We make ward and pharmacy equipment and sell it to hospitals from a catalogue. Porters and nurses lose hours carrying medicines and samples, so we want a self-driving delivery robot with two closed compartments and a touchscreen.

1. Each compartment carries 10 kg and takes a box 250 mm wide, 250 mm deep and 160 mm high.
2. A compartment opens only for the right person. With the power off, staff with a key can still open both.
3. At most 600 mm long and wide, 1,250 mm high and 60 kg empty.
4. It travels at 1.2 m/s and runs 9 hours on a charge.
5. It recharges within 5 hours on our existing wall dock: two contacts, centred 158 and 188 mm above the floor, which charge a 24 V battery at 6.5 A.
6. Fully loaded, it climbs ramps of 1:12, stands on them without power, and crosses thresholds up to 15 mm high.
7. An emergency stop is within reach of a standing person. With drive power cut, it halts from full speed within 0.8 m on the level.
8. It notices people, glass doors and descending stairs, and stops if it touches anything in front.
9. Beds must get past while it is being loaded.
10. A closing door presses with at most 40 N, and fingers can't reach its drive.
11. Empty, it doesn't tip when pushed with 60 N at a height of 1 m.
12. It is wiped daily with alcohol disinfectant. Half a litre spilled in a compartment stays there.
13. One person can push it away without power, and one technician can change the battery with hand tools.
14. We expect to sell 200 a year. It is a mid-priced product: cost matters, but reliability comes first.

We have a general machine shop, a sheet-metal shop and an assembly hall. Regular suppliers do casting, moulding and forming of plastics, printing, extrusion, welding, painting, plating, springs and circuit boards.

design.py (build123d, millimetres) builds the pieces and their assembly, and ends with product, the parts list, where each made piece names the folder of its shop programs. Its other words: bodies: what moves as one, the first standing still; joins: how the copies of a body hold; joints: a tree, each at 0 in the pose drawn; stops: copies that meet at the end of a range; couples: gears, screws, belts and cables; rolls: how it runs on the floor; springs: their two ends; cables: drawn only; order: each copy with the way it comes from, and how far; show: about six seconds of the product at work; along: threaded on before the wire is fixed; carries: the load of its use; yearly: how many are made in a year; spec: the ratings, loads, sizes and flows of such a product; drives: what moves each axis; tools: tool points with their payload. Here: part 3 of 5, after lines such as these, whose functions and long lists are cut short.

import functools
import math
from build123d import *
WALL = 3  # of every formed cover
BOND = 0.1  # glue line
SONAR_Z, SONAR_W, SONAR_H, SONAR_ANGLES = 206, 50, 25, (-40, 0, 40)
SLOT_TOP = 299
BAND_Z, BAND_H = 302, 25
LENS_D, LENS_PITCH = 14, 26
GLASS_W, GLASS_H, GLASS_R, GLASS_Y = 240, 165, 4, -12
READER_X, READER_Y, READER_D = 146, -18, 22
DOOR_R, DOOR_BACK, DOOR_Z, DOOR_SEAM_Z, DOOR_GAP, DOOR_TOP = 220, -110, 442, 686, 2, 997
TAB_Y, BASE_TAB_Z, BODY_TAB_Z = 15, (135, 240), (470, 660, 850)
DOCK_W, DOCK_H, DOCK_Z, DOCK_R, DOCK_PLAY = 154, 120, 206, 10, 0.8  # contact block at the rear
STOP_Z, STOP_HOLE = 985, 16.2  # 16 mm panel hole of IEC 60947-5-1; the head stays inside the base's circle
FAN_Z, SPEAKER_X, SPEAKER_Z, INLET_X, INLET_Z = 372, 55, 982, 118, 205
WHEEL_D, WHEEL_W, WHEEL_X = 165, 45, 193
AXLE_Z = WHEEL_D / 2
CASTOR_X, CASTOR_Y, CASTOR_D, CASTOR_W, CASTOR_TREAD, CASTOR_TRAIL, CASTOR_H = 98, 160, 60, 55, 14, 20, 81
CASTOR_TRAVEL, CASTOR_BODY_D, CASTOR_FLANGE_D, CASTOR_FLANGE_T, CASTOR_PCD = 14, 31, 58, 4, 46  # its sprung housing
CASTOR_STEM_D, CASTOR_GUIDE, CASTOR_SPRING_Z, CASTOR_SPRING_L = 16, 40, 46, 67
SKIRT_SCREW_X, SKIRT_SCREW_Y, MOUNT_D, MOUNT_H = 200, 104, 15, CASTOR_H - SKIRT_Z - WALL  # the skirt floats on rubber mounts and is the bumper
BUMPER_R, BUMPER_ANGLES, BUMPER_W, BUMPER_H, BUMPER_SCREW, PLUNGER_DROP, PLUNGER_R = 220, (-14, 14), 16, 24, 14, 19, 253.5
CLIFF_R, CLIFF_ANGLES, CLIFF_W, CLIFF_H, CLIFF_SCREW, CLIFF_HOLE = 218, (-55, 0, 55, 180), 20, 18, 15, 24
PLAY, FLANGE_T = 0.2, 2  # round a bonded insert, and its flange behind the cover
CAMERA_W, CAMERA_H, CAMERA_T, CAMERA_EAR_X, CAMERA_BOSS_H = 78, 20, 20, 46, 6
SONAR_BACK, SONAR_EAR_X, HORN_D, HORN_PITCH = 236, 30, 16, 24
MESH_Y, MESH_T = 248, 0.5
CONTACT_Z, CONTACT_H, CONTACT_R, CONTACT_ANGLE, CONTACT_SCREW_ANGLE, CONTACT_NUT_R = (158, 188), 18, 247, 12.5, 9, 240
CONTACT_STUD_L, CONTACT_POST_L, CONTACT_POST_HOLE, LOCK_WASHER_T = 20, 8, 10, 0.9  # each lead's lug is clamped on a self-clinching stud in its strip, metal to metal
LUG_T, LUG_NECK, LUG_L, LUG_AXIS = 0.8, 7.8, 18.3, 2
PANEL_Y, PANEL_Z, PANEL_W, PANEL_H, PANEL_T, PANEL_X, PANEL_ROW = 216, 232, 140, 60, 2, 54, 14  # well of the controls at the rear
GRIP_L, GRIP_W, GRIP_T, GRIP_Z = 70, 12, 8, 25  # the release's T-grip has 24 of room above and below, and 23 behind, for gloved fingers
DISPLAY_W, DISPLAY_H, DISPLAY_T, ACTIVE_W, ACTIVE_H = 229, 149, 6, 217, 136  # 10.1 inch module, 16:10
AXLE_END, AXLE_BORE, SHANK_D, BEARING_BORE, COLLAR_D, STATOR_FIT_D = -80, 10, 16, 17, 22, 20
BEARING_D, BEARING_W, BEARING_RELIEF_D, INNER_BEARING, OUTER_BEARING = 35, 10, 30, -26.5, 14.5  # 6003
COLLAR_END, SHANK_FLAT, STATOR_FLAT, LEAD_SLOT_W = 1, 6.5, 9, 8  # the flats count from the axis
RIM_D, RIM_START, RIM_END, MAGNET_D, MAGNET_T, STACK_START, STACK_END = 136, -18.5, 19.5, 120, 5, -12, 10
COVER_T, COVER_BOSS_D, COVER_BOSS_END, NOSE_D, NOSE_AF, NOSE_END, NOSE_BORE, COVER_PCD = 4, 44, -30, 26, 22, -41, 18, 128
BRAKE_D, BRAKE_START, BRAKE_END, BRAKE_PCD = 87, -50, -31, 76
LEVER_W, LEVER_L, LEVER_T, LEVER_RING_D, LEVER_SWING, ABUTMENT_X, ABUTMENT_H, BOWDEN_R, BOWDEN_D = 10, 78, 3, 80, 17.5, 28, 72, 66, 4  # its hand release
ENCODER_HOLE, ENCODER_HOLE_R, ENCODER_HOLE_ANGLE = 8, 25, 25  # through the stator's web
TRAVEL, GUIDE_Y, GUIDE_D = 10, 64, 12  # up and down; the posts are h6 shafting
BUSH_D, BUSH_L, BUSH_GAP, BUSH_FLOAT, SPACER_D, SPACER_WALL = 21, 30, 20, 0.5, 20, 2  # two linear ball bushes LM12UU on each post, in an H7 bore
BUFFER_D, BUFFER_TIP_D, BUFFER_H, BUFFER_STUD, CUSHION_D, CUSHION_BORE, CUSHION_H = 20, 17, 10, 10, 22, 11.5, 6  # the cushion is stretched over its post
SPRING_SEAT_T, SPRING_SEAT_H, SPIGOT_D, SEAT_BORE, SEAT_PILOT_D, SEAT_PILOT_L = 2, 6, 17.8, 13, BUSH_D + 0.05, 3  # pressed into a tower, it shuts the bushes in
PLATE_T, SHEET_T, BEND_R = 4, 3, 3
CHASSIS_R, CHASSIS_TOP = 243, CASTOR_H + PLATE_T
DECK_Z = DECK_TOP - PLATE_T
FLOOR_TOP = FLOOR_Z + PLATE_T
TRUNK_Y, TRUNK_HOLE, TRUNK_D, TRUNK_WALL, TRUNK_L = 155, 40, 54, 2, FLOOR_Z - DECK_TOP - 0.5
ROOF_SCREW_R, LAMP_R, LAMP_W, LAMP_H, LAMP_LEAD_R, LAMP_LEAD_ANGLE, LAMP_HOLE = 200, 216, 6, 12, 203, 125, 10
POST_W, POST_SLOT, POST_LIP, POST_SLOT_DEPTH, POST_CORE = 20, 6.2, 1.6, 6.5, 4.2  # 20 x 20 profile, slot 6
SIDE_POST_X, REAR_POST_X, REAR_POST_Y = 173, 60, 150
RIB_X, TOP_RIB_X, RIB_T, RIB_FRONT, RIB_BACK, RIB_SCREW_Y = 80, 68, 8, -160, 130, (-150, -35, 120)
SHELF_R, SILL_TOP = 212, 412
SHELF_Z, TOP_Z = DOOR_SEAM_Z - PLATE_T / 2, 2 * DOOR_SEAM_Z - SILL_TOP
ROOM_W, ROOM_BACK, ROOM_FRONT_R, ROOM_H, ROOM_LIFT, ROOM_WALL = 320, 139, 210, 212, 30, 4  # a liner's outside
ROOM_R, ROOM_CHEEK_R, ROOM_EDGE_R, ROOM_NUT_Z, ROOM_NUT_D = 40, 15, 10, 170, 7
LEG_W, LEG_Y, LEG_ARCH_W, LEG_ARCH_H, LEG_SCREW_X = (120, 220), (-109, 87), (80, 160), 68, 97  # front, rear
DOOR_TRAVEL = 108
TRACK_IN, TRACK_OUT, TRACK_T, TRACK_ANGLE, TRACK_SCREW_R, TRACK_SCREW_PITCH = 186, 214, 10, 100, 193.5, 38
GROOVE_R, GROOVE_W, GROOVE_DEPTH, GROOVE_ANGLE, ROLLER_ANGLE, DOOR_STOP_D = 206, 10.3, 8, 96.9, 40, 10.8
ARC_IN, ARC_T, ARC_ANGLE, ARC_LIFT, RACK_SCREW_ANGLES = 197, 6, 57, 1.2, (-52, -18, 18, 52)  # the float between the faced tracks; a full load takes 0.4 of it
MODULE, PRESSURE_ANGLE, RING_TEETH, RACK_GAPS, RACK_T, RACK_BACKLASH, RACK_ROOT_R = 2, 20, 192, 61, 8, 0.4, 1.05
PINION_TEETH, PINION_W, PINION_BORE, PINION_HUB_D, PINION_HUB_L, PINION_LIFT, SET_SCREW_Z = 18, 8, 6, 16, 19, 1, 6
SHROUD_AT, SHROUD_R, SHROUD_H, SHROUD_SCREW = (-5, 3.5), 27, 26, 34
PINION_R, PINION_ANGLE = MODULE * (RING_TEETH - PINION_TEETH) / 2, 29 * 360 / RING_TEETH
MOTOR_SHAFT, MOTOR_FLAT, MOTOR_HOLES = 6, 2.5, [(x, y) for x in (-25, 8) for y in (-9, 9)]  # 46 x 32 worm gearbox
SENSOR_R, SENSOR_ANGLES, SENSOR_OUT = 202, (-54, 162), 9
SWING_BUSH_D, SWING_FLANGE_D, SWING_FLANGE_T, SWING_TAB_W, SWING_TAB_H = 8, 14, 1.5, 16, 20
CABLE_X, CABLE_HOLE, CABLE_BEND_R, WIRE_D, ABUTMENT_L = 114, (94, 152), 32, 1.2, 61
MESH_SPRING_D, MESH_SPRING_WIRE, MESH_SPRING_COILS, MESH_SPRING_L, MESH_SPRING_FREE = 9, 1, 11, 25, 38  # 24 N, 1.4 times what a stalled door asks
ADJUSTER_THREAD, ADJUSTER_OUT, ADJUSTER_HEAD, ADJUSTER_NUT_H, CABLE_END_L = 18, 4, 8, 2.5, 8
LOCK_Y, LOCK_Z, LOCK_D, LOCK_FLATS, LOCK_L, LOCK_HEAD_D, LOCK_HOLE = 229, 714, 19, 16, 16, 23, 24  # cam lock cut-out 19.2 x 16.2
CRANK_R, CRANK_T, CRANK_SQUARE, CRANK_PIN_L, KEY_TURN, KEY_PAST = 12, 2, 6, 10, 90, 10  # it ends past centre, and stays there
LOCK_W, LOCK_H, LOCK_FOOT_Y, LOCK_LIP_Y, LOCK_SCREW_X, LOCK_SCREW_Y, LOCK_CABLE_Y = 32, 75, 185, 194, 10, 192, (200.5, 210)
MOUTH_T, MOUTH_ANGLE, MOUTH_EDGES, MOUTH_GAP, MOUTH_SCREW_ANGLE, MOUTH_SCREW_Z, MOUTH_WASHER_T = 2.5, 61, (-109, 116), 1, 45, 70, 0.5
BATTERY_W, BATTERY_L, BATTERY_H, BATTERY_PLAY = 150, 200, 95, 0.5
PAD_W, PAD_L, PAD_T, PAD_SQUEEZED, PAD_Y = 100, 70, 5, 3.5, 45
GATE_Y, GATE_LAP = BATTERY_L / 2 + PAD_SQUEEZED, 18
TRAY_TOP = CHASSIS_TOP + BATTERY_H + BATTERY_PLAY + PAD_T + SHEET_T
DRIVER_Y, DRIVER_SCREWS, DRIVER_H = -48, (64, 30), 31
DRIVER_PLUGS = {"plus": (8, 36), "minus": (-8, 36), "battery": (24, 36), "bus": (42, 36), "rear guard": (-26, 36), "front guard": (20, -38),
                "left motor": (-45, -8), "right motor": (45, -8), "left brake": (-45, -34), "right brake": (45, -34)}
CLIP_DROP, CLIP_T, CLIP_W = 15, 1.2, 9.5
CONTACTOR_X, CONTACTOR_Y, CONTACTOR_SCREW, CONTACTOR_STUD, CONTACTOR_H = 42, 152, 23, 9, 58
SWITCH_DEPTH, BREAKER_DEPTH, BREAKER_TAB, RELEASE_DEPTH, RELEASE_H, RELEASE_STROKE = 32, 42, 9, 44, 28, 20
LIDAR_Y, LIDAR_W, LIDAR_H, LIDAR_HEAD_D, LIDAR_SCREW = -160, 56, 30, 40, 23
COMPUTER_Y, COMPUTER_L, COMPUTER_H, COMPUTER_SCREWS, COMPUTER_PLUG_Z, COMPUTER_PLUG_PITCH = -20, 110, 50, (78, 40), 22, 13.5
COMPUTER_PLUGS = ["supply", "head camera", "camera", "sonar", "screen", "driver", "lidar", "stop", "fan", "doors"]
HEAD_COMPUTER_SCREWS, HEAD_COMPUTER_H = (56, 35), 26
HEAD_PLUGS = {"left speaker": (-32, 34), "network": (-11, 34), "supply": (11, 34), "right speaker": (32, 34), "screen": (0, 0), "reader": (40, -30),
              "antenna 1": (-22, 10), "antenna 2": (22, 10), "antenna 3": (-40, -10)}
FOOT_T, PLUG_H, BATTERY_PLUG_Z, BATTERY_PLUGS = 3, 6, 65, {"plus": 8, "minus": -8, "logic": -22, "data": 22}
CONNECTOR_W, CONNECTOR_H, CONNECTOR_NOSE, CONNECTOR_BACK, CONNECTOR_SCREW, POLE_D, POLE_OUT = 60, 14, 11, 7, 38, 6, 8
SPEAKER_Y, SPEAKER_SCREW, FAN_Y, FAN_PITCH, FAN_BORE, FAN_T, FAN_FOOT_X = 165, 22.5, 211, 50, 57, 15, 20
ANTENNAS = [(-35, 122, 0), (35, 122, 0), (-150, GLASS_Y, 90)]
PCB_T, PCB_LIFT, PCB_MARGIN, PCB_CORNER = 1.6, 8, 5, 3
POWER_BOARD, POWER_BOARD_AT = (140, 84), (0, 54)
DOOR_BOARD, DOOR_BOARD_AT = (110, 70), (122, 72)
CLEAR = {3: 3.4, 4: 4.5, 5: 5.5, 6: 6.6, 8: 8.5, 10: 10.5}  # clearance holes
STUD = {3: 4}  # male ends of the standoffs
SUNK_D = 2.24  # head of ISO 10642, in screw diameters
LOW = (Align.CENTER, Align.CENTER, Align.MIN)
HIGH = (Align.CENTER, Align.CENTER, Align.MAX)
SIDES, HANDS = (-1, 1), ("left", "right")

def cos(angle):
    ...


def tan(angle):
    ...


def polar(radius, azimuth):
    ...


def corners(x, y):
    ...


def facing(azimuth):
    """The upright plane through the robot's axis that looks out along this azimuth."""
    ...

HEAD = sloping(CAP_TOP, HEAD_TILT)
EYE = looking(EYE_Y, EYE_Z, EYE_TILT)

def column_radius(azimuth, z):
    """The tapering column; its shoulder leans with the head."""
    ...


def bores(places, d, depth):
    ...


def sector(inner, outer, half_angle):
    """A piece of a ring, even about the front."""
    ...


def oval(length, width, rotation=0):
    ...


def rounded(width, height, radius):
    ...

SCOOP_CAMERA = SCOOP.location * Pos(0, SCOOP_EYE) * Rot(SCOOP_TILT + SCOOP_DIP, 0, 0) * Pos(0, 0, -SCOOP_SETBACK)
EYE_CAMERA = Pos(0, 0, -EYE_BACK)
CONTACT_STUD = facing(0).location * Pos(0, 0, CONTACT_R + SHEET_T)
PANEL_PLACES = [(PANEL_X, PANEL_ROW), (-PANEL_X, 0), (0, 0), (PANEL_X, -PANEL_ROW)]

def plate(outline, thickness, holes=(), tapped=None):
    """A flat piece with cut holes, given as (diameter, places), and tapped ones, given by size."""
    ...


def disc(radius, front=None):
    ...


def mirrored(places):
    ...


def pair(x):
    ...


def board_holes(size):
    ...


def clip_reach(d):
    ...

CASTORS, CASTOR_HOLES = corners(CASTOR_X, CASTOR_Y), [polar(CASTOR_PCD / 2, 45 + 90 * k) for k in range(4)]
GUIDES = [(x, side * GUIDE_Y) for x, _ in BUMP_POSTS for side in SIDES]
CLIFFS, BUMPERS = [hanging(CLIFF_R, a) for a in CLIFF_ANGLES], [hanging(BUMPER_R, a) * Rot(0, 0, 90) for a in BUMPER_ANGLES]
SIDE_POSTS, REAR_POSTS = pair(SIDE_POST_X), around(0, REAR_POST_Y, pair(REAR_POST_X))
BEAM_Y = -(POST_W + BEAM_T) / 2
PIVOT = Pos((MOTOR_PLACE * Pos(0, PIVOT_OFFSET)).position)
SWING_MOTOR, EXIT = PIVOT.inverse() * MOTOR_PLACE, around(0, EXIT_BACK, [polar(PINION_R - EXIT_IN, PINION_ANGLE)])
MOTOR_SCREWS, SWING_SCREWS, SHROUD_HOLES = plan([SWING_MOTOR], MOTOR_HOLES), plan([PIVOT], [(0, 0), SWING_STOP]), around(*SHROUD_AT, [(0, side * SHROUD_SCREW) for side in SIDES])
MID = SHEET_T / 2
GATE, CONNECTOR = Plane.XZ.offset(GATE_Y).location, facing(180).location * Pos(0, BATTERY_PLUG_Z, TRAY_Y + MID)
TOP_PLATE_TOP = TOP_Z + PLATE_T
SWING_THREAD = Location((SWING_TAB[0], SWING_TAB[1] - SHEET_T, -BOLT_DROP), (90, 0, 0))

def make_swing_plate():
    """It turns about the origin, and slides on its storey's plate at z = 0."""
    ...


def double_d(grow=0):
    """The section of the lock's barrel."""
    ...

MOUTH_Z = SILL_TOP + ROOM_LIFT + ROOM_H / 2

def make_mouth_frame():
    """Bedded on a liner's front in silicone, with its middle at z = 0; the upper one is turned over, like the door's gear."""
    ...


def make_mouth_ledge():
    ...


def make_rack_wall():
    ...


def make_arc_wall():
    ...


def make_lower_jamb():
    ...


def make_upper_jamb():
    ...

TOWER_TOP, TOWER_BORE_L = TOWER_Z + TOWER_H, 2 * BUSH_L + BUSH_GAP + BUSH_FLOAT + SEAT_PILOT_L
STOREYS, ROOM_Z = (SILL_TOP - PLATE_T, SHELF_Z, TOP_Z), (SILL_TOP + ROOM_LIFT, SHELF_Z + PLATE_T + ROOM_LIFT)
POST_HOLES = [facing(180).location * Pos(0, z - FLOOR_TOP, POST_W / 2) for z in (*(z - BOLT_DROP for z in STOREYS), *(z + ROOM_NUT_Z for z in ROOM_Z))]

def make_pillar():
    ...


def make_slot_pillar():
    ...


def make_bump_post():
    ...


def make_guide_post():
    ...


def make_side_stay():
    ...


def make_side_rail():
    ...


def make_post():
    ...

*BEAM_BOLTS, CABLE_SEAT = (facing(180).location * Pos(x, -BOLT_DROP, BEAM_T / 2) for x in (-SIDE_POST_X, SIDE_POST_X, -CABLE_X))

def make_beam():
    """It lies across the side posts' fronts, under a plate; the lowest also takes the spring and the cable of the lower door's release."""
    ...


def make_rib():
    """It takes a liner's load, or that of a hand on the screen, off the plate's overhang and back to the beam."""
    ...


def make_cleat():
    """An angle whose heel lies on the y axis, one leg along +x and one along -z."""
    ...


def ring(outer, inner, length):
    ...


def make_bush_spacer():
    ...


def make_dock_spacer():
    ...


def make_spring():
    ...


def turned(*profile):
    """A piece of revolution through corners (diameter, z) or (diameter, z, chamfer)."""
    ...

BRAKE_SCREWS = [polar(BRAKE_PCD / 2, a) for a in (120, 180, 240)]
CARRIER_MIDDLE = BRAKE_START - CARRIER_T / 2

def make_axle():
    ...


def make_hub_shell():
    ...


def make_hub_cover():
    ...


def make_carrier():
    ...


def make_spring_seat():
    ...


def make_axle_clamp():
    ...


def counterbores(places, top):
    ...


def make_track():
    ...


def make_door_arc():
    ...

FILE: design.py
RING_R, RING_PITCH = MODULE * RING_TEETH / 2, 360 / RING_TEETH
RACK_ANGLE, RACK_SCREWS = (RACK_GAPS + 1) * RING_PITCH / 2 - 0.3, [polar(GROOVE_R, a) for a in RACK_SCREW_ANGLES]


def gap_line():
    """One tooth space of the rack, at the front, from mouth to mouth."""
    half = (math.pi * MODULE / 2 + RACK_BACKLASH) / 2
    mouth = half + 2 * MODULE * tan(PRESSURE_ANGLE)
    with BuildLine() as line:
        FilletPolyline((-mouth, 2 * MODULE - RING_R), (0, -RING_R - half / tan(PRESSURE_ANGLE)), (mouth, 2 * MODULE - RING_R), radius=RACK_ROOT_R)
    return line.wire()


def make_rack():
    with BuildSketch() as gap:
        with BuildLine():
            flanks = gap_line()
            add(flanks)
            Line(flanks @ 0, flanks @ 1)
        make_face()
    with BuildPart() as rack:
        with BuildSketch():
            add(sector(RING_R - MODULE, TRACK_OUT, RACK_ANGLE))
            with PolarLocations(0, RACK_GAPS, -(RACK_GAPS - 1) * RING_PITCH / 2, RACK_GAPS * RING_PITCH):
                add(gap.sketch, mode=Mode.SUBTRACT)
        extrude(amount=RACK_T)
        counterbores(RACK_SCREWS, RACK_T)
    return rack.part


def pinion_outline():
    pitch = MODULE * PINION_TEETH / 2
    base, root, tip = pitch * cos(PRESSURE_ANGLE), pitch - 1.25 * MODULE, pitch + MODULE

    def half(radius):
        roll = lambda r: math.degrees(math.sqrt(r * r - base * base) / base - math.acos(base / r))
        return 90 / PINION_TEETH + roll(pitch) - roll(max(radius, base))

    radii = [base + (tip - base) * (k / 5) ** 2 for k in range(6)]
    with BuildSketch() as outline:
        with BuildLine():
            for k in range(PINION_TEETH):
                middle, step = 90 + 360 * k / PINION_TEETH, 360 / PINION_TEETH
                for side in SIDES:
                    Line(polar(root, middle + side * half(root)), polar(base, middle + side * half(base)))
                    Spline([polar(r, middle + side * half(r)) for r in radii])
                ThreePointArc(*(polar(tip, middle + s * half(tip)) for s in (-1, 0, 1)))
                ThreePointArc(*(polar(root, middle + a) for a in (half(root), step / 2, step - half(root))))
        make_face()
    return outline.sketch


def make_pinion():
    with BuildPart() as pinion:
        Cylinder(PINION_HUB_D / 2, PINION_HUB_L, align=LOW)
        with BuildSketch(Plane.XY.offset(PINION_HUB_L)):
            add(pinion_outline())
        extrude(amount=PINION_W)
        Hole(PINION_BORE / 2)
        bores([Location((PINION_HUB_D / 2, 0, SET_SCREW_Z), (0, 90, 0))], 3, PINION_HUB_D / 2)
    return pinion.part


def make_pinion_shroud():
    """It keeps fingers from the upper pinion, above the liner, and is open toward the rack."""
    with BuildPart() as shroud:
        with BuildSketch(), Locations(SHROUD_AT):
            SlotCenterToCenter(2 * SHROUD_SCREW, 10, rotation=90)
        extrude(amount=FLANGE_T)
        with Locations(SHROUD_AT):
            Cylinder(SHROUD_R + FLANGE_T, SHROUD_H, align=LOW)
            Hole(SHROUD_R)
        with Locations((-PINION_R, 0)):
            Cylinder(TRACK_IN - 1, SHROUD_H, align=LOW, mode=Mode.INTERSECT)
        bores([(x, y, FLANGE_T) for x, y in SHROUD_HOLES], CLEAR[3], FLANGE_T)
    return shroud.part


SWING_BUSH_L = SHEET_T + PLAY
SWING_BUSH_PROFILE = [(CLEAR[4], 0), (SWING_BUSH_D, 0, 0.3), (SWING_BUSH_D, SWING_BUSH_L), (SWING_FLANGE_D, SWING_BUSH_L), (SWING_FLANGE_D, SWING_BUSH_L + SWING_FLANGE_T), (CLEAR[4], SWING_BUSH_L + SWING_FLANGE_T)]


def make_swing_bush():
    return turned(*SWING_BUSH_PROFILE)


def make_mesh_spring():
    return ring(MESH_SPRING_D, MESH_SPRING_D - 2 * MESH_SPRING_WIRE, MESH_SPRING_L)


# ---------------------------------------------------------------- Standard parts
HEADS = {"ISO4762": {3: (5.5, 3), 4: (7, 4), 5: (8.5, 5), 6: (10, 6)}, "ISO7380": {3: (5.7, 1.65), 4: (7.6, 2.2), 5: (9.5, 2.75), 6: (10.5, 3.3)}, "TAPPING": {2.9: (5.5, 2.4)}}
SCREWS = {
    "Hub screw": ("ISO7380", 4, 12), "Brake screw": ("ISO4762", 4, 35), "Clamp screw": ("ISO4762", 5, 20), "Chassis screw": ("ISO4762", 6, 16),
    "Stay screw": ("ISO7380", 4, 12), "Deck screw": ("ISO7380", 6, 16), "Slot pillar screw": ("ISO4762", 6, 16), "Tray screw": ("ISO4762", 4, 8),
    "Gate screw": ("ISO4762", 3, 6), "Clip screw": ("ISO7380", 3, 8), "Leg screw": ("ISO7380", 5, 8), "Connector screw": ("ISO4762", 3, 6), "Guard screw": ("ISO7380", 3, 6),
    "Castor screw": ("ISO4762", 5, 8), "Swing screw": ("ISO7380", 4, 10), "Abutment screw": ("ISO4762", 4, 35), "Lock screw": ("ISO7380", 4, 8), "Mouth screw": ("ISO10642", 3, 10),
    "Crank screw": ("ISO7380", 4, 6), "Beam bolt": ("ISO7380", 5, 30), "Beam screw": ("ISO7380", 4, 12), "Rib screw": ("ISO7380", 4, 12), "Shroud screw": ("ISO7380", 3, 6),
    "Driver screw": ("ISO4762", 3, 6), "Board screw": ("ISO7380", 3, 6), "Contactor screw": ("ISO4762", 4, 8), "Lidar screw": ("ISO7380", 3, 10),
    "Slot screw": ("ISO7380", 3, 8), "Post screw": ("ISO7380", 5, 16), "Top screw": ("ISO7380", 5, 12), "Roof screw": ("ISO7380", 3, 8), "Floor screw": ("ISO4762", 4, 8),
    "Head screw": ("ISO4762", 4, 8), "Fan screw": ("ISO7380", 3, 18), "Cleat screw": ("ISO7380", 5, 25), "Shelf screw": ("ISO7380", 4, 8),
    "Track screw": ("ISO4762", 3, 10), "Rack screw": ("ISO4762", 3, 10), "Roller screw": ("ISO7380", 3, 10), "Motor screw": ("ISO10642", 3, 8),
    "Set screw": ("ISO4026", 3, 5), "Liner screw": ("ISO7380", 5, 30), "Frame screw": ("ISO10642", 3, 6), "Shell screw": ("ISO10642", 3, 20),
    "Skirt screw": ("ISO7380", 4, 8), "Contact screw": ("ISO10642", 3, 16), "Camera screw": ("TAPPING", 2.9, 9.5), "Sonar screw": ("TAPPING", 2.9, 9.5)}


def hexagon(flats, start, end, mode=Mode.ADD):
    with BuildSketch(Plane.XY.offset(start)) as outline:
        RegularPolygon(flats / 2, 6, major_radius=False, rotation=30)
    extrude(outline.sketch, end - start, mode=mode)


@functools.cache
def make_screw(standard, d, length):
    across, high = HEADS.get(standard, {}).get(d, (d, 0))
    head = {"ISO4762": [(d, 0), (across, 0), (across, high, d / 10)], "ISO10642": [(d, (d - SUNK_D * d) / 2), (SUNK_D * d, 0)], "ISO4026": [(d, 0)]}
    dome = [(d, 0), (across, 0), (across, 0.2 * high), (0.85 * across, 0.65 * high), (0.55 * across, high)]
    with BuildPart() as screw:
        add(turned((0, -length), (d, -length, d / 10), *head.get(standard, dome), (0, high)))
        hexagon(d / 2 if standard == "ISO4026" else 0.65 * d, high - 0.35 * d, high, Mode.SUBTRACT)
    return screw.part


def make_nut(d, flats, high):
    with BuildPart() as nut:
        hexagon(flats, 0, high)
        Hole(d / 2)
    return nut.part


def make_dome_nut():
    with BuildPart() as nut:
        with Locations((0, 0, 2.4)):
            Cylinder(2.6, 3.6, align=LOW)
        fillet(nut.edges().sort_by(Axis.Z)[-1], 2.4)
        hexagon(5.5, 0, 2.4)
        Cylinder(3 / 2, 3.6, align=LOW, mode=Mode.SUBTRACT)
    return nut.part


def make_ring_terminal():
    """Its ring lies on z = 0, and its lead leaves along +x."""
    with BuildPart() as terminal:
        with BuildSketch():
            Circle(8.5 / 2)
            Rectangle(LUG_NECK + 1, 3.4, align=(Align.MIN, Align.CENTER))
            Circle(4.3 / 2, mode=Mode.SUBTRACT)
        extrude(amount=LUG_T)
        with Locations(Location((LUG_NECK, 0, LUG_AXIS), (0, 90, 0))):
            Cylinder(4.9 / 2, LUG_L - LUG_NECK, align=LOW)
    return terminal.part


def make_standoff(d, flats, length):
    with BuildPart() as standoff:
        hexagon(flats, 0, length)
        Cylinder(d / 2, STUD[d], align=HIGH)
        bores([(0, 0, length)], d, min(length - 2, 8))
    return standoff.part


def make_rivet_nut():
    """Closed at its far end; its head bears on z = 0."""
    head = REAR_POST_Y - POST_W / 2 - ROOM_BACK
    return turned((5, head), (10, head), (10, 0), (ROOM_NUT_D, 0), (ROOM_NUT_D, -14, 1), (0, -14), (0, -12), (5, -12))


def make_buffer():
    return turned((0, -BUFFER_STUD), (6, -BUFFER_STUD, 0.6), (6, 0), (BUFFER_D, 0), (BUFFER_TIP_D, BUFFER_H), (0, BUFFER_H))


def make_skirt_mount():
    return turned((0, -10), (4, -10, 0.4), (4, 0), (MOUNT_D, 0), (MOUNT_D, MOUNT_H), (4, MOUNT_H), (4, MOUNT_H - 6), (0, MOUNT_H - 6))


def make_ball_bush():
    """Its seals lie a little inside the sleeve's ends."""
    bore, seal, sunk = GUIDE_D + 0.04, 17.4, 0.6
    return turned((bore, sunk), (seal, sunk), (seal, 0), (BUSH_D, 0, 0.4), (BUSH_D, BUSH_L, 0.4), (seal, BUSH_L), (seal, BUSH_L - sunk), (bore, BUSH_L - sunk))


def make_grommet(hole, wall):
    lip, bore, outer, edge = 0.55 * wall, hole - 2 * wall, hole + 2 * wall, wall / 4
    return turned((bore, -lip, edge), (hole - edge, -lip), (hole + 2 * edge, 0), (hole, 0), (hole, PLATE_T), (outer, PLATE_T), (outer, PLATE_T + lip, edge), (bore, PLATE_T + lip, edge))


def make_door_stop():
    return turned((0, 0), (DOOR_STOP_D, 0, 0.5), (DOOR_STOP_D, GROOVE_DEPTH - 2, 0.5), (0, GROOVE_DEPTH - 2))


def make_clip(d):
    """A P-clip that hangs under z = 0."""
    loop = (-clip_reach(d), -CLIP_T - d / 2)
    with BuildPart() as clip:
        with BuildSketch(Plane.XZ):
            with Locations((loop[0], 0)):
                Rectangle(clip_reach(d) + CLIP_W / 2, 2 * CLIP_T, align=(Align.MIN, Align.MAX))
            with Locations(loop):
                Circle(d / 2 + CLIP_T)
                Circle(d / 2, mode=Mode.SUBTRACT)
        extrude(amount=CLIP_W / 2, both=True)
        Hole(CLEAR[3] / 2)
    return clip.part


# ---------------------------------------------------------------- Bought units of the running gear
STATOR_D, STATOR_BORE, STATOR_HUB_D, STATOR_WEB, STATOR_TEETH = MAGNET_D - 2 * MAGNET_T - 1, 72, 32, (5, 8), 27

CASTOR_AXLE = Location((0, -CASTOR_TRAIL, CASTOR_D / 2 - CASTOR_H), (0, 90, 0))


def make_stator():
    with BuildPart() as stator:
        add(turned((0, COLLAR_END), (STATOR_HUB_D, COLLAR_END), (STATOR_HUB_D, STATOR_WEB[0]), (STATOR_BORE, STATOR_WEB[0]), (STATOR_BORE, STACK_START), (STATOR_D, STACK_START),
                   (STATOR_D, STACK_END), (STATOR_BORE, STACK_END), (STATOR_BORE, STATOR_WEB[1]), (STATOR_HUB_D, STATOR_WEB[1]), (STATOR_HUB_D, STACK_END + 1), (0, STACK_END + 1)))
        with BuildSketch():
            Circle(STATOR_FIT_D / 2)
            split(bisect_by=Plane.XZ.offset(STATOR_FLAT + 0.1), keep=Keep.BOTTOM)
            with PolarLocations(STATOR_D / 2, STATOR_TEETH):
                Rectangle(6, 2.5)
            with Locations(polar(ENCODER_HOLE_R, ENCODER_HOLE_ANGLE)):
                Circle(ENCODER_HOLE / 2)
        extrude(amount=RIM_END, both=True, mode=Mode.SUBTRACT)
    return stator.part


def make_winding_head():
    return turned((STATOR_BORE + 6, 0), (STATOR_D - 8, 0), (STATOR_D - 8, 3, 1.5), (STATOR_BORE + 6, 3, 1.5))


def make_magnet_ring():
    return ring(MAGNET_D - 0.1, MAGNET_D - 2 * MAGNET_T, STACK_END - STACK_START)


def make_encoder_head():
    with BuildPart() as head:
        add(ring(60, STATOR_HUB_D + 0.2, PCB_T))
        with Locations((0, 25, PCB_T)):
            Box(8, 5, 1.6, align=LOW)
    return head.part


def make_tyre():
    with BuildPart() as tyre:
        Cylinder(WHEEL_D / 2, WHEEL_W)
        fillet(tyre.edges().filter_by(GeomType.CIRCLE), 8)
        Hole((RIM_D + BOND) / 2)
    return tyre.part


BRAKE_DISC = BRAKE_END - 6


def make_brake():
    with BuildPart() as brake:
        add(turned((34, BRAKE_START), (BRAKE_D, BRAKE_START, 1), (BRAKE_D, BRAKE_END, 1), (34, BRAKE_END), (34, BRAKE_DISC + 3.2), (66, BRAKE_DISC + 3.2), (66, BRAKE_DISC - 0.2), (34, BRAKE_DISC - 0.2)))
        with Locations(*((side * (ABUTMENT_X + 2), ABUTMENT_H, BRAKE_END - 1) for side in SIDES)):  # the release cable's sheath stands on either
            Box(4, ABUTMENT_H - BRAKE_D / 3, 8, align=(Align.CENTER, Align.MAX, Align.MAX))
        add(Pos(0, 0, BRAKE_DISC - 0.1) * ring(BRAKE_D + 0.4, LEVER_RING_D, LEVER_T + 0.2), mode=Mode.SUBTRACT)
        bores([Location((BRAKE_D / 2, BOWDEN_R, BRAKE_DISC + LEVER_T / 2), (0, 90, 0))], BOWDEN_D + 0.5, BRAKE_D)
        bores([Location((x, y, BRAKE_START), (180, 0, 0)) for x, y in BRAKE_SCREWS], 4, 11)
    return brake.part


def make_brake_lever():
    """Turned either way, it lifts the armature off the disc; the brake's springs bring it back."""
    with BuildPart() as lever:
        with BuildSketch(Plane.XY.offset(BRAKE_DISC)):
            Circle(BRAKE_D / 2)
            Rectangle(LEVER_W, LEVER_L, align=(Align.CENTER, Align.MIN))
            Circle(LEVER_RING_D / 2 + 0.05, mode=Mode.SUBTRACT)
        extrude(amount=LEVER_T)
    return lever.part


def make_brake_disc():
    with BuildPart() as rotor:
        add(turned((0, NOSE_END + 1), (33, NOSE_END + 1), (33, BRAKE_DISC), (65, BRAKE_DISC), (65, BRAKE_DISC + 3), (33, BRAKE_DISC + 3), (33, BRAKE_END), (0, BRAKE_END)))
        with BuildSketch():
            Circle(NOSE_D / 2 + 0.05)
            Rectangle(2 * NOSE_D, NOSE_AF + 0.1, mode=Mode.INTERSECT)
        extrude(amount=BRAKE_START, mode=Mode.SUBTRACT)
    return rotor.part


FORK_TOP, CASTOR_SPRING_TOP = -CASTOR_FLANGE_T - CASTOR_TRAVEL, CASTOR_SPRING_Z + CASTOR_SPRING_L


def make_castor_housing():
    """Its flange bears under the chassis at z = 0, and spreads a threshold's blow over four screws."""
    guide, top = CASTOR_STEM_D + 0.1, CASTOR_SPRING_TOP + 5
    with BuildPart() as housing:
        add(turned((guide, -CASTOR_FLANGE_T), (CASTOR_FLANGE_D, -CASTOR_FLANGE_T), (CASTOR_FLANGE_D, 0), (CASTOR_BODY_D, 0), (CASTOR_BODY_D, top, 1), (0, top),
                   (0, CASTOR_SPRING_TOP), (24, CASTOR_SPRING_TOP), (24, CASTOR_GUIDE), (guide, CASTOR_GUIDE)))
        bores(CASTOR_HOLES, 5, CASTOR_FLANGE_T)
    return housing.part


def make_castor_stem():
    return turned((0, FORK_TOP - 30), (11, FORK_TOP - 30), (11, FORK_TOP), (CASTOR_STEM_D, FORK_TOP), (CASTOR_STEM_D, CASTOR_GUIDE), (23, CASTOR_GUIDE), (23, CASTOR_SPRING_Z), (0, CASTOR_SPRING_Z))


def make_castor_fork():
    web = CASTOR_W - 2 * CASTOR_TREAD - 1
    with BuildPart() as fork:
        with Locations((0, 0, FORK_TOP)):
            Cylinder(web / 2, CASTOR_H - CASTOR_D / 2 + FORK_TOP, align=HIGH)
        with Locations(CASTOR_AXLE):
            Cylinder(CASTOR_D / 2 - 5, web)
            Hole(4.05)
        bores([(0, 0, FORK_TOP)], 11.1, 30.2)
    return fork.part


def make_castor_wheels():
    out, back = CASTOR_W / 2, CASTOR_W / 2 - CASTOR_TREAD
    half = [(8, back), (CASTOR_D, back), (CASTOR_D, out), (CASTOR_D - 16, out), (CASTOR_D - 20, out - 2), (16, out - 2), (14, out), (0, out)]
    with BuildPart() as wheels:
        add(turned(*half, *((d, -z) for d, z in half[::-1])))
        fillet(wheels.edges().filter_by(GeomType.CIRCLE).group_by(SortBy.RADIUS)[-1], 3)
    return wheels.part


# ---------------------------------------------------------------- Bought electrics
def case(width, length, height, screws, plugs=(), size=4):
    """A case on a foot plate, with its plugs on top."""
    with BuildPart() as unit:
        add(plate(rounded(2 * abs(screws[0][0]) + 12, length, 3), FOOT_T, [(CLEAR[size], screws)]))
        with BuildSketch():
            RectangleRounded(width, length, 3)
        extrude(amount=height)
        for x, y in plugs:
            with Locations((x, y, height)):
                Box(12, 8, PLUG_H, align=LOW)
    return unit.part


POLES = [Pos(x, 0, CONNECTOR_BACK) for x, _ in pair(BATTERY_PLUGS["plus"])]


def make_battery():
    with BuildPart() as battery:
        Box(BATTERY_W, BATTERY_L, BATTERY_H, align=LOW)
        fillet(battery.edges(), 4)
        with Locations((0, BATTERY_L / 2, BATTERY_PLUG_Z)):
            Box(2 * CONNECTOR_SCREW + 12, 2 * (CONNECTOR_NOSE - SHEET_T + 0.5), CONNECTOR_H + 1, mode=Mode.SUBTRACT)
        bores([CONNECTOR * pole for pole in POLES], POLE_D, CONNECTOR_BACK + CONNECTOR_NOSE + POLE_OUT + 1)
    return battery.part


def make_battery_connector():
    """Its flange bears on the back of the tray's leg at z = 0, and its nose floats to find the battery."""
    with BuildPart() as connector:
        with Locations((0, 0, -CONNECTOR_NOSE)):
            Box(CONNECTOR_W, CONNECTOR_H, CONNECTOR_NOSE + CONNECTOR_BACK, align=LOW)
        chamfer(connector.faces().sort_by(Axis.Z)[0].edges(), 1.5)
        add(plate(rounded(2 * CONNECTOR_SCREW + 10, CONNECTOR_H + 8, 3), FOOT_T, [(CLEAR[3], pair(CONNECTOR_SCREW))]))
        bores(POLES, POLE_D, CONNECTOR_BACK + CONNECTOR_NOSE)
    return connector.part


def make_floor_sensor():
    with BuildPart() as sensor:
        add(case(CLIFF_W, CLIFF_W, CLIFF_H, pair(CLIFF_SCREW), size=3))
        bores([(x, y, CLIFF_H) for x, y in pair(3.5)], 5, 1)
    return sensor.part


PLUNGER = Pos(0, 0, PLUNGER_DROP) * Plane.XZ.offset(BUMPER_W / 2).location


def make_bumper_switch():
    with BuildPart() as switch:
        add(case(BUMPER_W, BUMPER_W, BUMPER_H, pair(BUMPER_SCREW), size=3))
        bores([PLUNGER], 6.2, 10)
    return switch.part


def make_wheel_driver():
    return case(116, 96, DRIVER_H, corners(*DRIVER_SCREWS), DRIVER_PLUGS.values(), size=3)


def make_contactor():
    with BuildPart() as contactor:
        add(case(34, 34, CONTACTOR_H - 10, pair(CONTACTOR_SCREW)))
        with Locations(*pair(CONTACTOR_STUD)):
            Cylinder(2.5, CONTACTOR_H, align=LOW)
            Cylinder(4.5, CONTACTOR_H - 5, align=LOW)
    return contactor.part


def make_lidar():
    """Hangs under the deck at z = 0; its window stands in the slot."""
    with BuildPart() as lidar:
        with BuildSketch():
            RectangleRounded(LIDAR_W, LIDAR_W, 5)
        extrude(amount=-LIDAR_H)
        Cylinder(LIDAR_HEAD_D / 2, SLOT_TOP - 1 - DECK_Z, align=LOW)
        fillet(lidar.edges().sort_by(Axis.Z)[-1], 2)
        bores(corners(LIDAR_SCREW, LIDAR_SCREW), 3, 8)
    return lidar.part


def make_camera():
    """Its face lies on z = 0 and its three lenses look along +z."""
    with BuildPart() as camera:
        with BuildSketch():
            RectangleRounded(CAMERA_W, CAMERA_H, 4)
        extrude(amount=-CAMERA_T)
        add(Pos(0, 0, -CAMERA_BOSS_H - 2) * plate(oval(2 * CAMERA_EAR_X + 9, 9), 2, [(3.2, pair(CAMERA_EAR_X))]))
        with GridLocations(LENS_PITCH, 0, 3, 1):
            add(turned((0, 0), (LENS_D - 0.6, 0), (LENS_D - 0.6, 4), (LENS_D - 3, 4), (6, 2.6), (0, 3.2)))
    return camera.part


SONAR_DEPTH = 14


def make_sonar():
    with BuildPart() as sonar:
        add(Pos(0, 0, -2) * plate(oval(2 * SONAR_EAR_X + 10, 22), 2, [(3.2, pair(SONAR_EAR_X))]))
        Box(46, 22, SONAR_DEPTH, align=HIGH)
        with GridLocations(HORN_PITCH, 0, 2, 1):
            Cylinder(HORN_D / 2, MESH_Y - SONAR_BACK - 1, align=LOW)
    return sonar.part


COMPUTER_PLUG_X = {name: (k - 4.5) * COMPUTER_PLUG_PITCH for k, name in enumerate(COMPUTER_PLUGS)}


def make_computer():
    with BuildPart() as computer:
        add(case(140, COMPUTER_L, COMPUTER_H, corners(*COMPUTER_SCREWS)))
        with Locations((0, 0, COMPUTER_H)), GridLocations(10, 0, 12, 1):
            Box(6, COMPUTER_L, 10, align=HIGH, mode=Mode.SUBTRACT)
        with Locations(*((x, COMPUTER_L / 2, COMPUTER_PLUG_Z) for x in COMPUTER_PLUG_X.values())):
            Box(10, 2 * PLUG_H, 8)
    return computer.part


def make_head_computer():
    return case(100, 90, HEAD_COMPUTER_H, corners(*HEAD_COMPUTER_SCREWS), HEAD_PLUGS.values())


def make_speaker():
    with BuildPart() as speaker:
        add(case(36, 18, 26, pair(SPEAKER_SCREW)))
        with BuildSketch(facing(180).offset(9)), Locations((0, 14)):
            SlotOverall(32, 19)
        extrude(amount=-1.5, mode=Mode.SUBTRACT)
    return speaker.part


def make_antenna():
    return plate(rounded(56, 14, 2), 1.5)


def make_screen_glass():
    with BuildPart() as glass:
        add(plate(rounded(GLASS_W, GLASS_H, GLASS_R), WALL - BOND))
        Box(ACTIVE_W, ACTIVE_H, WALL, align=LOW, mode=Mode.SUBTRACT)
    return glass.part


def make_display():
    with BuildPart() as display:
        Box(DISPLAY_W, DISPLAY_H, DISPLAY_T, align=HIGH)
        Box(ACTIVE_W, ACTIVE_H, WALL - BOND, align=LOW)
    return display.part


READER_L = 14


def make_reader():
    return turned((0, -READER_L), (READER_D, -READER_L), (READER_D, 0), (READER_D + 3, 0), (READER_D + 3, 1.5, 0.8), (READER_D - 3, 1.5), (READER_D - 6, 0), (0, 0))


def make_reader_pad():
    return plate(disc(READER_D / 2 - 3), 0.3)


def make_lamp():
    return plate(sector(LAMP_R, LAMP_R + LAMP_W, 178), LAMP_H)


def make_fan_frame():
    with BuildPart() as frame:
        add(plate(rounded(60, 60, 4), FAN_T, [(FAN_BORE, [(0, 0)]), (4.3, corners(FAN_PITCH / 2, FAN_PITCH / 2))]))
        Cylinder(14.5, 2.4, align=LOW)
        with PolarLocations(FAN_BORE / 4, 3, 90):
            Box(FAN_BORE / 2 + 1, 3.8, 2.4, align=LOW)
    return frame.part


def make_fan_rotor():
    with BuildPart() as rotor:
        with Locations((0, 0, 8.6)):
            Cylinder(14.5, 11.6)
            with PolarLocations(20, 7):
                Box(13, 14, 1, rotation=(40, 0, 0))
    return rotor.part


MOTOR_END, MOTOR_BOX_H, MOTOR_THREAD = -72.5, 25, 6


def make_door_motor():
    """Worm gearbox, motor and encoder; the mounting face is z = 0."""
    with BuildPart() as motor:
        with BuildSketch(), Locations((-8.5, 0)):
            RectangleRounded(46, 32, 3)
        extrude(amount=-MOTOR_BOX_H)
        Cylinder(5, 0.8, align=LOW)
        with Locations(Location((MOTOR_END, 0, -MOTOR_BOX_H / 2), (0, 90, 0))):
            Cylinder(12.2, 41, align=LOW)
        Hole(MOTOR_SHAFT / 2 + 0.05)
        bores(MOTOR_HOLES, 3, MOTOR_THREAD)
    return motor.part


def make_door_motor_shaft():
    with BuildPart() as shaft:
        add(turned((0, -MOTOR_BOX_H), (MOTOR_SHAFT, -MOTOR_BOX_H), (MOTOR_SHAFT, 14, 0.4), (0, 14)))
        with Locations((MOTOR_FLAT, 0, 3)):
            Box(2, MOTOR_SHAFT, 12, align=(Align.MIN, Align.CENTER, Align.MIN), mode=Mode.SUBTRACT)
    return shaft.part


def make_lock_barrel():
    """Its head bears on z = 0."""
    with BuildPart() as barrel:
        add(turned((0, 0), (LOCK_HEAD_D, 0), (LOCK_HEAD_D, 2.5, 1), (0, 2.5)))
        with BuildSketch():
            add(double_d())
        extrude(amount=-LOCK_L)
        Hole(13.1 / 2)
    return barrel.part


CRANK, CRANK_BACK = Rot(0, 0, -KEY_PAST) * Pos(CRANK_R, 0), -LOCK_L - PLAY - CRANK_T


def make_lock_plug():
    """Its square end drives the crank; the key is with the staff."""
    with BuildPart() as plug:
        add(turned((0, CRANK_BACK + CRANK_T), (13, CRANK_BACK + CRANK_T), (13, 2.5), (0, 2.5)))
        with Locations((0, 0, CRANK_BACK)):
            Box(CRANK_SQUARE, CRANK_SQUARE, CRANK_T, align=LOW)
        Box(2.3, 7.8, 18, mode=Mode.SUBTRACT)
        bores(under(CRANK_BACK, [(0, 0)]), 4, 8)
    return plug.part


def make_lock_crank():
    """The eyes of both wires hang on its pin."""
    with BuildPart() as crank:
        with BuildSketch(Plane.XY.offset(CRANK_BACK)):
            Circle(LOCK_FLATS / 2)
            with Locations(CRANK * Pos(-CRANK_R / 2, 0)):
                SlotCenterToCenter(CRANK_R, 9)
            Rectangle(CRANK_SQUARE + BOND, CRANK_SQUARE + BOND, mode=Mode.SUBTRACT)
        extrude(amount=CRANK_T)
        with Locations(CRANK * Pos(0, 0, CRANK_BACK - CRANK_PIN_L)):
            add(turned((0, 0), (7, 0), (7, 1), (4, 1), (4, CRANK_PIN_L), (0, CRANK_PIN_L)))
    return crank.part


def make_adjuster():
    """A hollow screw whose head takes a sheath's end; the head's underside is z = 0."""
    with BuildPart() as adjuster:
        hexagon(8, 0, ADJUSTER_HEAD)
        Cylinder(5 / 2, ADJUSTER_THREAD, align=HIGH)
        Hole(WIRE_D)
        bores([(0, 0, ADJUSTER_HEAD)], BOWDEN_D + 0.4, ADJUSTER_HEAD - 2)
    return adjuster.part


def make_cable_end():
    with BuildPart() as end:
        hexagon(8, 0, 3)
        Cylinder(5 / 2, CABLE_END_L, align=HIGH)
        bores([Location((0, 0, -CABLE_END_L), (180, 0, 0))], WIRE_D + 0.2, CABLE_END_L)
    return end.part


def make_sensor():
    """Its hexagon bears on z = 0, and its lead leaves toward +x."""
    with BuildPart() as sensor:
        hexagon(13, -7, 0)
        Cylinder(4, PLATE_T + SENSOR_OUT, align=LOW)
    return sensor.part


STOP_DEPTH, STOP_PANEL, STOP_NUT_H, STOP_BEZEL_D = 28, 3.7, 4, 21


def make_stop_body():
    return turned((0, -11), (16, -11), (16, 0), (STOP_BEZEL_D, 0), (STOP_BEZEL_D, 5, 0.5), (12.3, 5), (12.3, 0.4), (0, 0.4))


def make_stop_head():
    with BuildPart() as head:
        add(turned((0, 4.6), (12, 4.6), (12, 9.5), (29, 9.5, 1), (29, 20), (0, 20)))
        fillet(head.edges().sort_by(Axis.Z)[-1], 6)
    return head.part


def make_stop_contacts():
    with BuildPart() as contacts:
        with Locations((0, 0, -STOP_DEPTH)):
            Box(22, 22, STOP_DEPTH - 11, align=LOW)
    return contacts.part


def make_switch():
    """Its bezel bears on the panel's face at z = 0."""
    with BuildPart() as switch:
        add(turned((0, 8 - SWITCH_DEPTH), (17.5, 8 - SWITCH_DEPTH), (17.5, -13), (19, -13), (19, 0), (22, 0), (22, 2, 1), (15.2, 2), (15.2, -9), (0, -9)))
        with Locations((0, 0, -SWITCH_DEPTH)), GridLocations(0, 7, 1, 2):
            Box(4.8, 0.8, 8, align=LOW)
    return switch.part


def make_button(d, start, end):
    return turned((0, start), (d, start), (d, end, 0.4), (0, end))


def make_breaker():
    """Its case bears on the panel's back at z = 0."""
    with BuildPart() as breaker:
        Box(14.5, 29, BREAKER_DEPTH - 9, align=HIGH)
        add(ring(12, 6.7, 8))
        with Locations((0, 0, -BREAKER_DEPTH)), GridLocations(0, 2 * BREAKER_TAB, 1, 2):
            Box(9.5, 1.2, 9, align=LOW)
    return breaker.part


RELEASE_TURN, RELEASE_HOOK = 6 - RELEASE_DEPTH, -4 - RELEASE_STROKE


def make_release_case():
    """Its case bears on the panel's back at z = 0; the cables enter from below and turn onto the rod."""
    with BuildPart() as housing:
        Box(18, RELEASE_H, RELEASE_DEPTH, align=HIGH)
        Cylinder(6, 5, align=LOW)
        bores([(0, 0, 5)], 6.2, RELEASE_DEPTH + 1)
        with Locations((0, -2, -2)):
            Box(2 * BOWDEN_D + 2, RELEASE_H, RELEASE_DEPTH - 5, align=(Align.CENTER, Align.MAX, Align.MAX), mode=Mode.SUBTRACT)
    return housing.part


def make_release_handle():
    """Pulled, it frees both brakes and opens the stop circuit; a quarter turn keeps it out."""
    with BuildPart() as handle:
        with BuildSketch(Plane.XY.offset(GRIP_Z)):
            SlotOverall(GRIP_L, GRIP_W)
        extrude(amount=GRIP_T)
        fillet(handle.edges().filter_by(Plane.XY), 2)
        Hole(6 / 2)
    return handle.part


def make_socket():
    """GX16; its flange bears on the panel's back at z = 0."""
    with BuildPart() as socket:
        add(turned((0, -7.5), (16, -7.5), (16, -2.5), (19, -2.5), (19, 0), (16, 0), (16, 11.5, 0.4), (13.2, 11.5), (13.2, 1), (0, 1)))
        with Locations((0, 0, -12)), GridLocations(7.6, 0, 2, 1):
            Cylinder(1, 21.5, align=LOW)
    return socket.part


# ---------------------------------------------------------------- Where things go
def on(z, places):
    return [Location((x, y, z)) for x, y in places]


def under(z, places):
    return [Location((x, y, z), (180, 0, 0)) for x, y in places]


def each(frames, places):
    return [frame * place for frame in frames for place in places]


def up(z):
    return [Pos(0, 0, z)]


OVER = Rot(0, 180, 0)
HUBS = [Plane((side * WHEEL_X, 0, AXLE_Z), x_dir=(0, side, 0), z_dir=(side, 0, 0)).location for side in SIDES]
CLAMPS = each(HUBS, [Location((0, -SHANK_FLAT, CARRIER_MIDDLE), (90, 0, 0))])
CASTOR_SEATS = on(CASTOR_H, CASTORS)
BUSHES = each(on(TOWER_TOP - TOWER_BORE_L, GUIDES), up(0) + up(BUSH_L + BUSH_GAP))
SPRING_SEATS = on(TOWER_TOP, GUIDES) + under(DECK_Z - SEAT_PILOT_L, GUIDES)
PLUNGERS = each(BUMPERS, [PLUNGER])
BOARDS = [Pos(*POWER_BOARD_AT, TRAY_TOP), Pos(*DOOR_BOARD_AT, FLOOR_TOP)]
BOARD_FEET = [board * Pos(hole) for board, size in zip(BOARDS, (POWER_BOARD, DOOR_BOARD)) for hole in board_holes(size)]
CLEATS = [Location((x, y - POST_W / 2, z), (0, 0, -90)) for z in STOREYS[:2] for x, y in REAR_POSTS]
LEG_CLEATS = [Plane((x, LEG_Y[1] - MID, TOP_PLATE_TOP), x_dir=(0, -1, 0), z_dir=(0, 0, -1)).location for x, _ in pair(LEG_SCREW_X)]
SIDE_BOLTS, REAR_BOLTS = ([post * hole for hole in POST_HOLES for post in on(FLOOR_TOP, posts)] for posts in (SIDE_POSTS, REAR_POSTS))
ROOMS, BEAMS = [Pos(0, 0, z) for z in ROOM_Z], [Pos(0, BEAM_Y, z) for z in STOREYS]
RIBS = each(ROOMS, on(-ROOM_LIFT, pair(RIB_X))) + on(TOP_PLATE_TOP, pair(TOP_RIB_X))
DOOR_SETS = [Location(), Pos(0, 0, 2 * DOOR_SEAM_Z) * OVER]  # the upper door's gear is the lower one's, turned over
TRACKS = each(DOOR_SETS, [Pos(0, 0, SILL_TOP) * Rot(0, 0, DOOR_TRAVEL / 2), Pos(0, 0, SHELF_Z) * Rot(0, 0, DOOR_TRAVEL / 2) * OVER])
ARCS = [track * Rot(0, 0, way * DOOR_TRAVEL / 2) * Pos(0, 0, TRACK_T + lift) for track, way, lift in zip(TRACKS, (-1, 1, -1, 1), (0, ARC_LIFT, ARC_LIFT, 0))]
ROLLERS = each(ARCS, under(0, [polar(GROOVE_R, side * ROLLER_ANGLE) for side in SIDES]))
UNDER_SILL = each(DOOR_SETS, up(SILL_TOP - PLATE_T))
SWINGS, SWING_BUSHES = each(UNDER_SILL, [PIVOT]), each(UNDER_SILL, under(0, SWING_SCREWS))
MOTORS = each(SWINGS, [SWING_MOTOR * Pos(0, 0, -SHEET_T)])
PINIONS = each(MOTORS, [Location((0, 0, SHEET_T + PINION_LIFT), (0, 0, 180))])
SHROUD = MOTORS[1] * Pos(0, 0, SHEET_T + PLATE_T)
ABUTMENTS = each(UNDER_SILL, [Pos(0, BEAM_Y)])
CABLE_ENDS = each(SWINGS, [SWING_THREAD])
MESH_SPRINGS = each(CABLE_ENDS, under(-SHEET_T, [(0, 0)]))
SHELF_TOP = SHELF_Z + PLATE_T
LOCK = facing(180).location * Pos(0, LOCK_Z, LOCK_Y)
ADJUSTER_SEATS = each(ABUTMENTS, [CABLE_SEAT]) + [Location((0, y, SHELF_TOP + LOCK_H), (0, 0, 90)) for y in LOCK_CABLE_Y]
CABLE_GROMMETS = on(STOREYS[0], [CABLE_HOLE]) + on(SHELF_Z, [CABLE_HOLE]) + on(TOP_Z, mirrored([CABLE_HOLE]))
MOUTHS = each(DOOR_SETS, up(MOUTH_Z))
SENSORS = each(DOOR_SETS, [Location((*polar(SENSOR_R, a), SILL_TOP - PLATE_T), (0, 0, a + turn)) for a, turn in zip(SENSOR_ANGLES, (180, 0))])
CAMERAS = [SCOOP_CAMERA, EYE.location * EYE_CAMERA]
OVALS = [Pos(0, 0, SONAR_Z) * Rot(0, 0, a) for a in SONAR_ANGLES]
SONARS = each(OVALS, [Plane.XZ.offset(SONAR_BACK).location])
DOCK = Location((0, 0, DOCK_Z), (0, 0, 180))
CONTACTS = each([DOCK], [Pos(0, 0, z - DOCK_Z) for z in CONTACT_Z])
CONTACT_STUDS = each(CONTACTS, [CONTACT_STUD * OVER])
LUGS = [stud * Location((0, 0, SHEET_T + CONTACT_POST_L), (0, 0, side * 45 - 90)) for stud, side in zip(CONTACT_STUDS, SIDES)]
SWITCH, BREAKER, RELEASE, SOCKET = (facing(180).location * Pos(x, PANEL_Z + z, PANEL_Y) for x, z in PANEL_PLACES)
BAY = Pos(0, 0, CHASSIS_TOP)
BEHIND = Pos(0, 0, -PANEL_T)
STOP = facing(180).location * Pos(0, STOP_Z, round(column_radius(180, STOP_Z - STOP_BEZEL_D / 2), 1))
FAN = Location((0, FAN_Y + FAN_T, FAN_Z), (90, 0, 0))
AERIALS = [HEAD.location * Location((x, y, -WALL - 1.5), (0, 0, turn)) for x, y, turn in ANTENNAS]
READER = HEAD.location * Pos(READER_X, READER_Y, BOND)
TABS = [Pos(0, 0, z) * turn for heights in (BASE_TAB_Z, BODY_TAB_Z) for turn in (OVER, Location()) for z in heights]
PADS = [*under(TRAY_TOP - SHEET_T, [(0, side * PAD_Y) for side in SIDES]), Location((0, -GATE_Y, CHASSIS_TOP + BATTERY_H / 2), (-90, 0, 0))]
SHIM_T, ROLLER_W = 2, 4

if __name__ == "__main__":
    screw = {name: make_screw(*size) for name, size in SCREWS.items()}
    axle, stator, winding_head, magnet_ring, encoder_head, encoder_ring = make_axle(), make_stator(), make_winding_head(), make_magnet_ring(), make_encoder_head(), ring(56, 44, 2.5)
    hub_shell, hub_cover, tyre, brake, brake_disc, carrier, axle_clamp = make_hub_shell(), make_hub_cover(), make_tyre(), make_brake(), make_brake_disc(), make_carrier(), make_axle_clamp()
    inner_ring, outer_ring, roller_hub, roller = ring(22.8, BEARING_BORE, BEARING_W), ring(BEARING_D, 23.3, BEARING_W), ring(5.2, 3, ROLLER_W), ring(10, 5.7, ROLLER_W)

    guide_post, ball_bush, bush_spacer, cushion = make_guide_post(), make_ball_bush(), make_bush_spacer(), ring(CUSHION_D, CUSHION_BORE, CUSHION_H)
    bump_post, buffer, brake_lever = make_bump_post(), make_buffer(), make_brake_lever()
    spring, spring_seat, pillar, slot_pillar = make_spring(), make_spring_seat(), make_pillar(), make_slot_pillar()
    castor_housing, castor_spring, castor_stem, castor_fork, castor_wheels = make_castor_housing(), ring(21, 15, CASTOR_SPRING_L), make_castor_stem(), make_castor_fork(), make_castor_wheels()
    floor_sensor, bumper_switch, plunger = make_floor_sensor(), make_bumper_switch(), make_button(6, -6, PLUNGER_R - BUMPER_R - BUMPER_W / 2)
    side_stay, side_rail, post, cleat, beam, rib = make_side_stay(), make_side_rail(), make_post(), make_cleat(), make_beam(), make_rib()
    grommet, small_grommet, contactor = make_grommet(TRUNK_HOLE, 4), make_grommet(LAMP_HOLE, 1.5), make_contactor()
    board_standoff, roof_standoff, skirt_mount = make_standoff(3, 5.5, PCB_LIFT), make_standoff(3, 5.5, BAND_H), make_skirt_mount()
    track, door_arc, rack, pinion, door_stop, shim = make_track(), make_door_arc(), make_rack(), make_pinion(), make_door_stop(), ring(5, 3.1, SHIM_T)
    door_motor, door_motor_shaft, sensor, sensor_nut = make_door_motor(), make_door_motor_shaft(), make_sensor(), make_nut(8, 13, 4)
    swing_plate, swing_bush, mesh_spring, cable_end = make_swing_plate(), make_swing_bush(), make_mesh_spring(), make_cable_end()
    adjuster, adjuster_nut, mouth_frame, mouth_washer, mouth_nut = make_adjuster(), make_nut(5, 8, ADJUSTER_NUT_H), make_mouth_frame(), ring(7, 3.2, MOUTH_WASHER_T), make_dome_nut()
    mouth_ledge, rack_wall, arc_wall, lower_jamb, upper_jamb = make_mouth_ledge(), make_rack_wall(), make_arc_wall(), make_lower_jamb(), make_upper_jamb()
    contact_stud, contact_post, contact_lug = make_button(4, 0, CONTACT_STUD_L), make_nut(4, 7, CONTACT_POST_L), make_ring_terminal()
    contact_washer, stud_nut, dock_spacer = ring(7.6, 4.1, LOCK_WASHER_T), make_nut(4, 7, 3.2), make_dock_spacer()
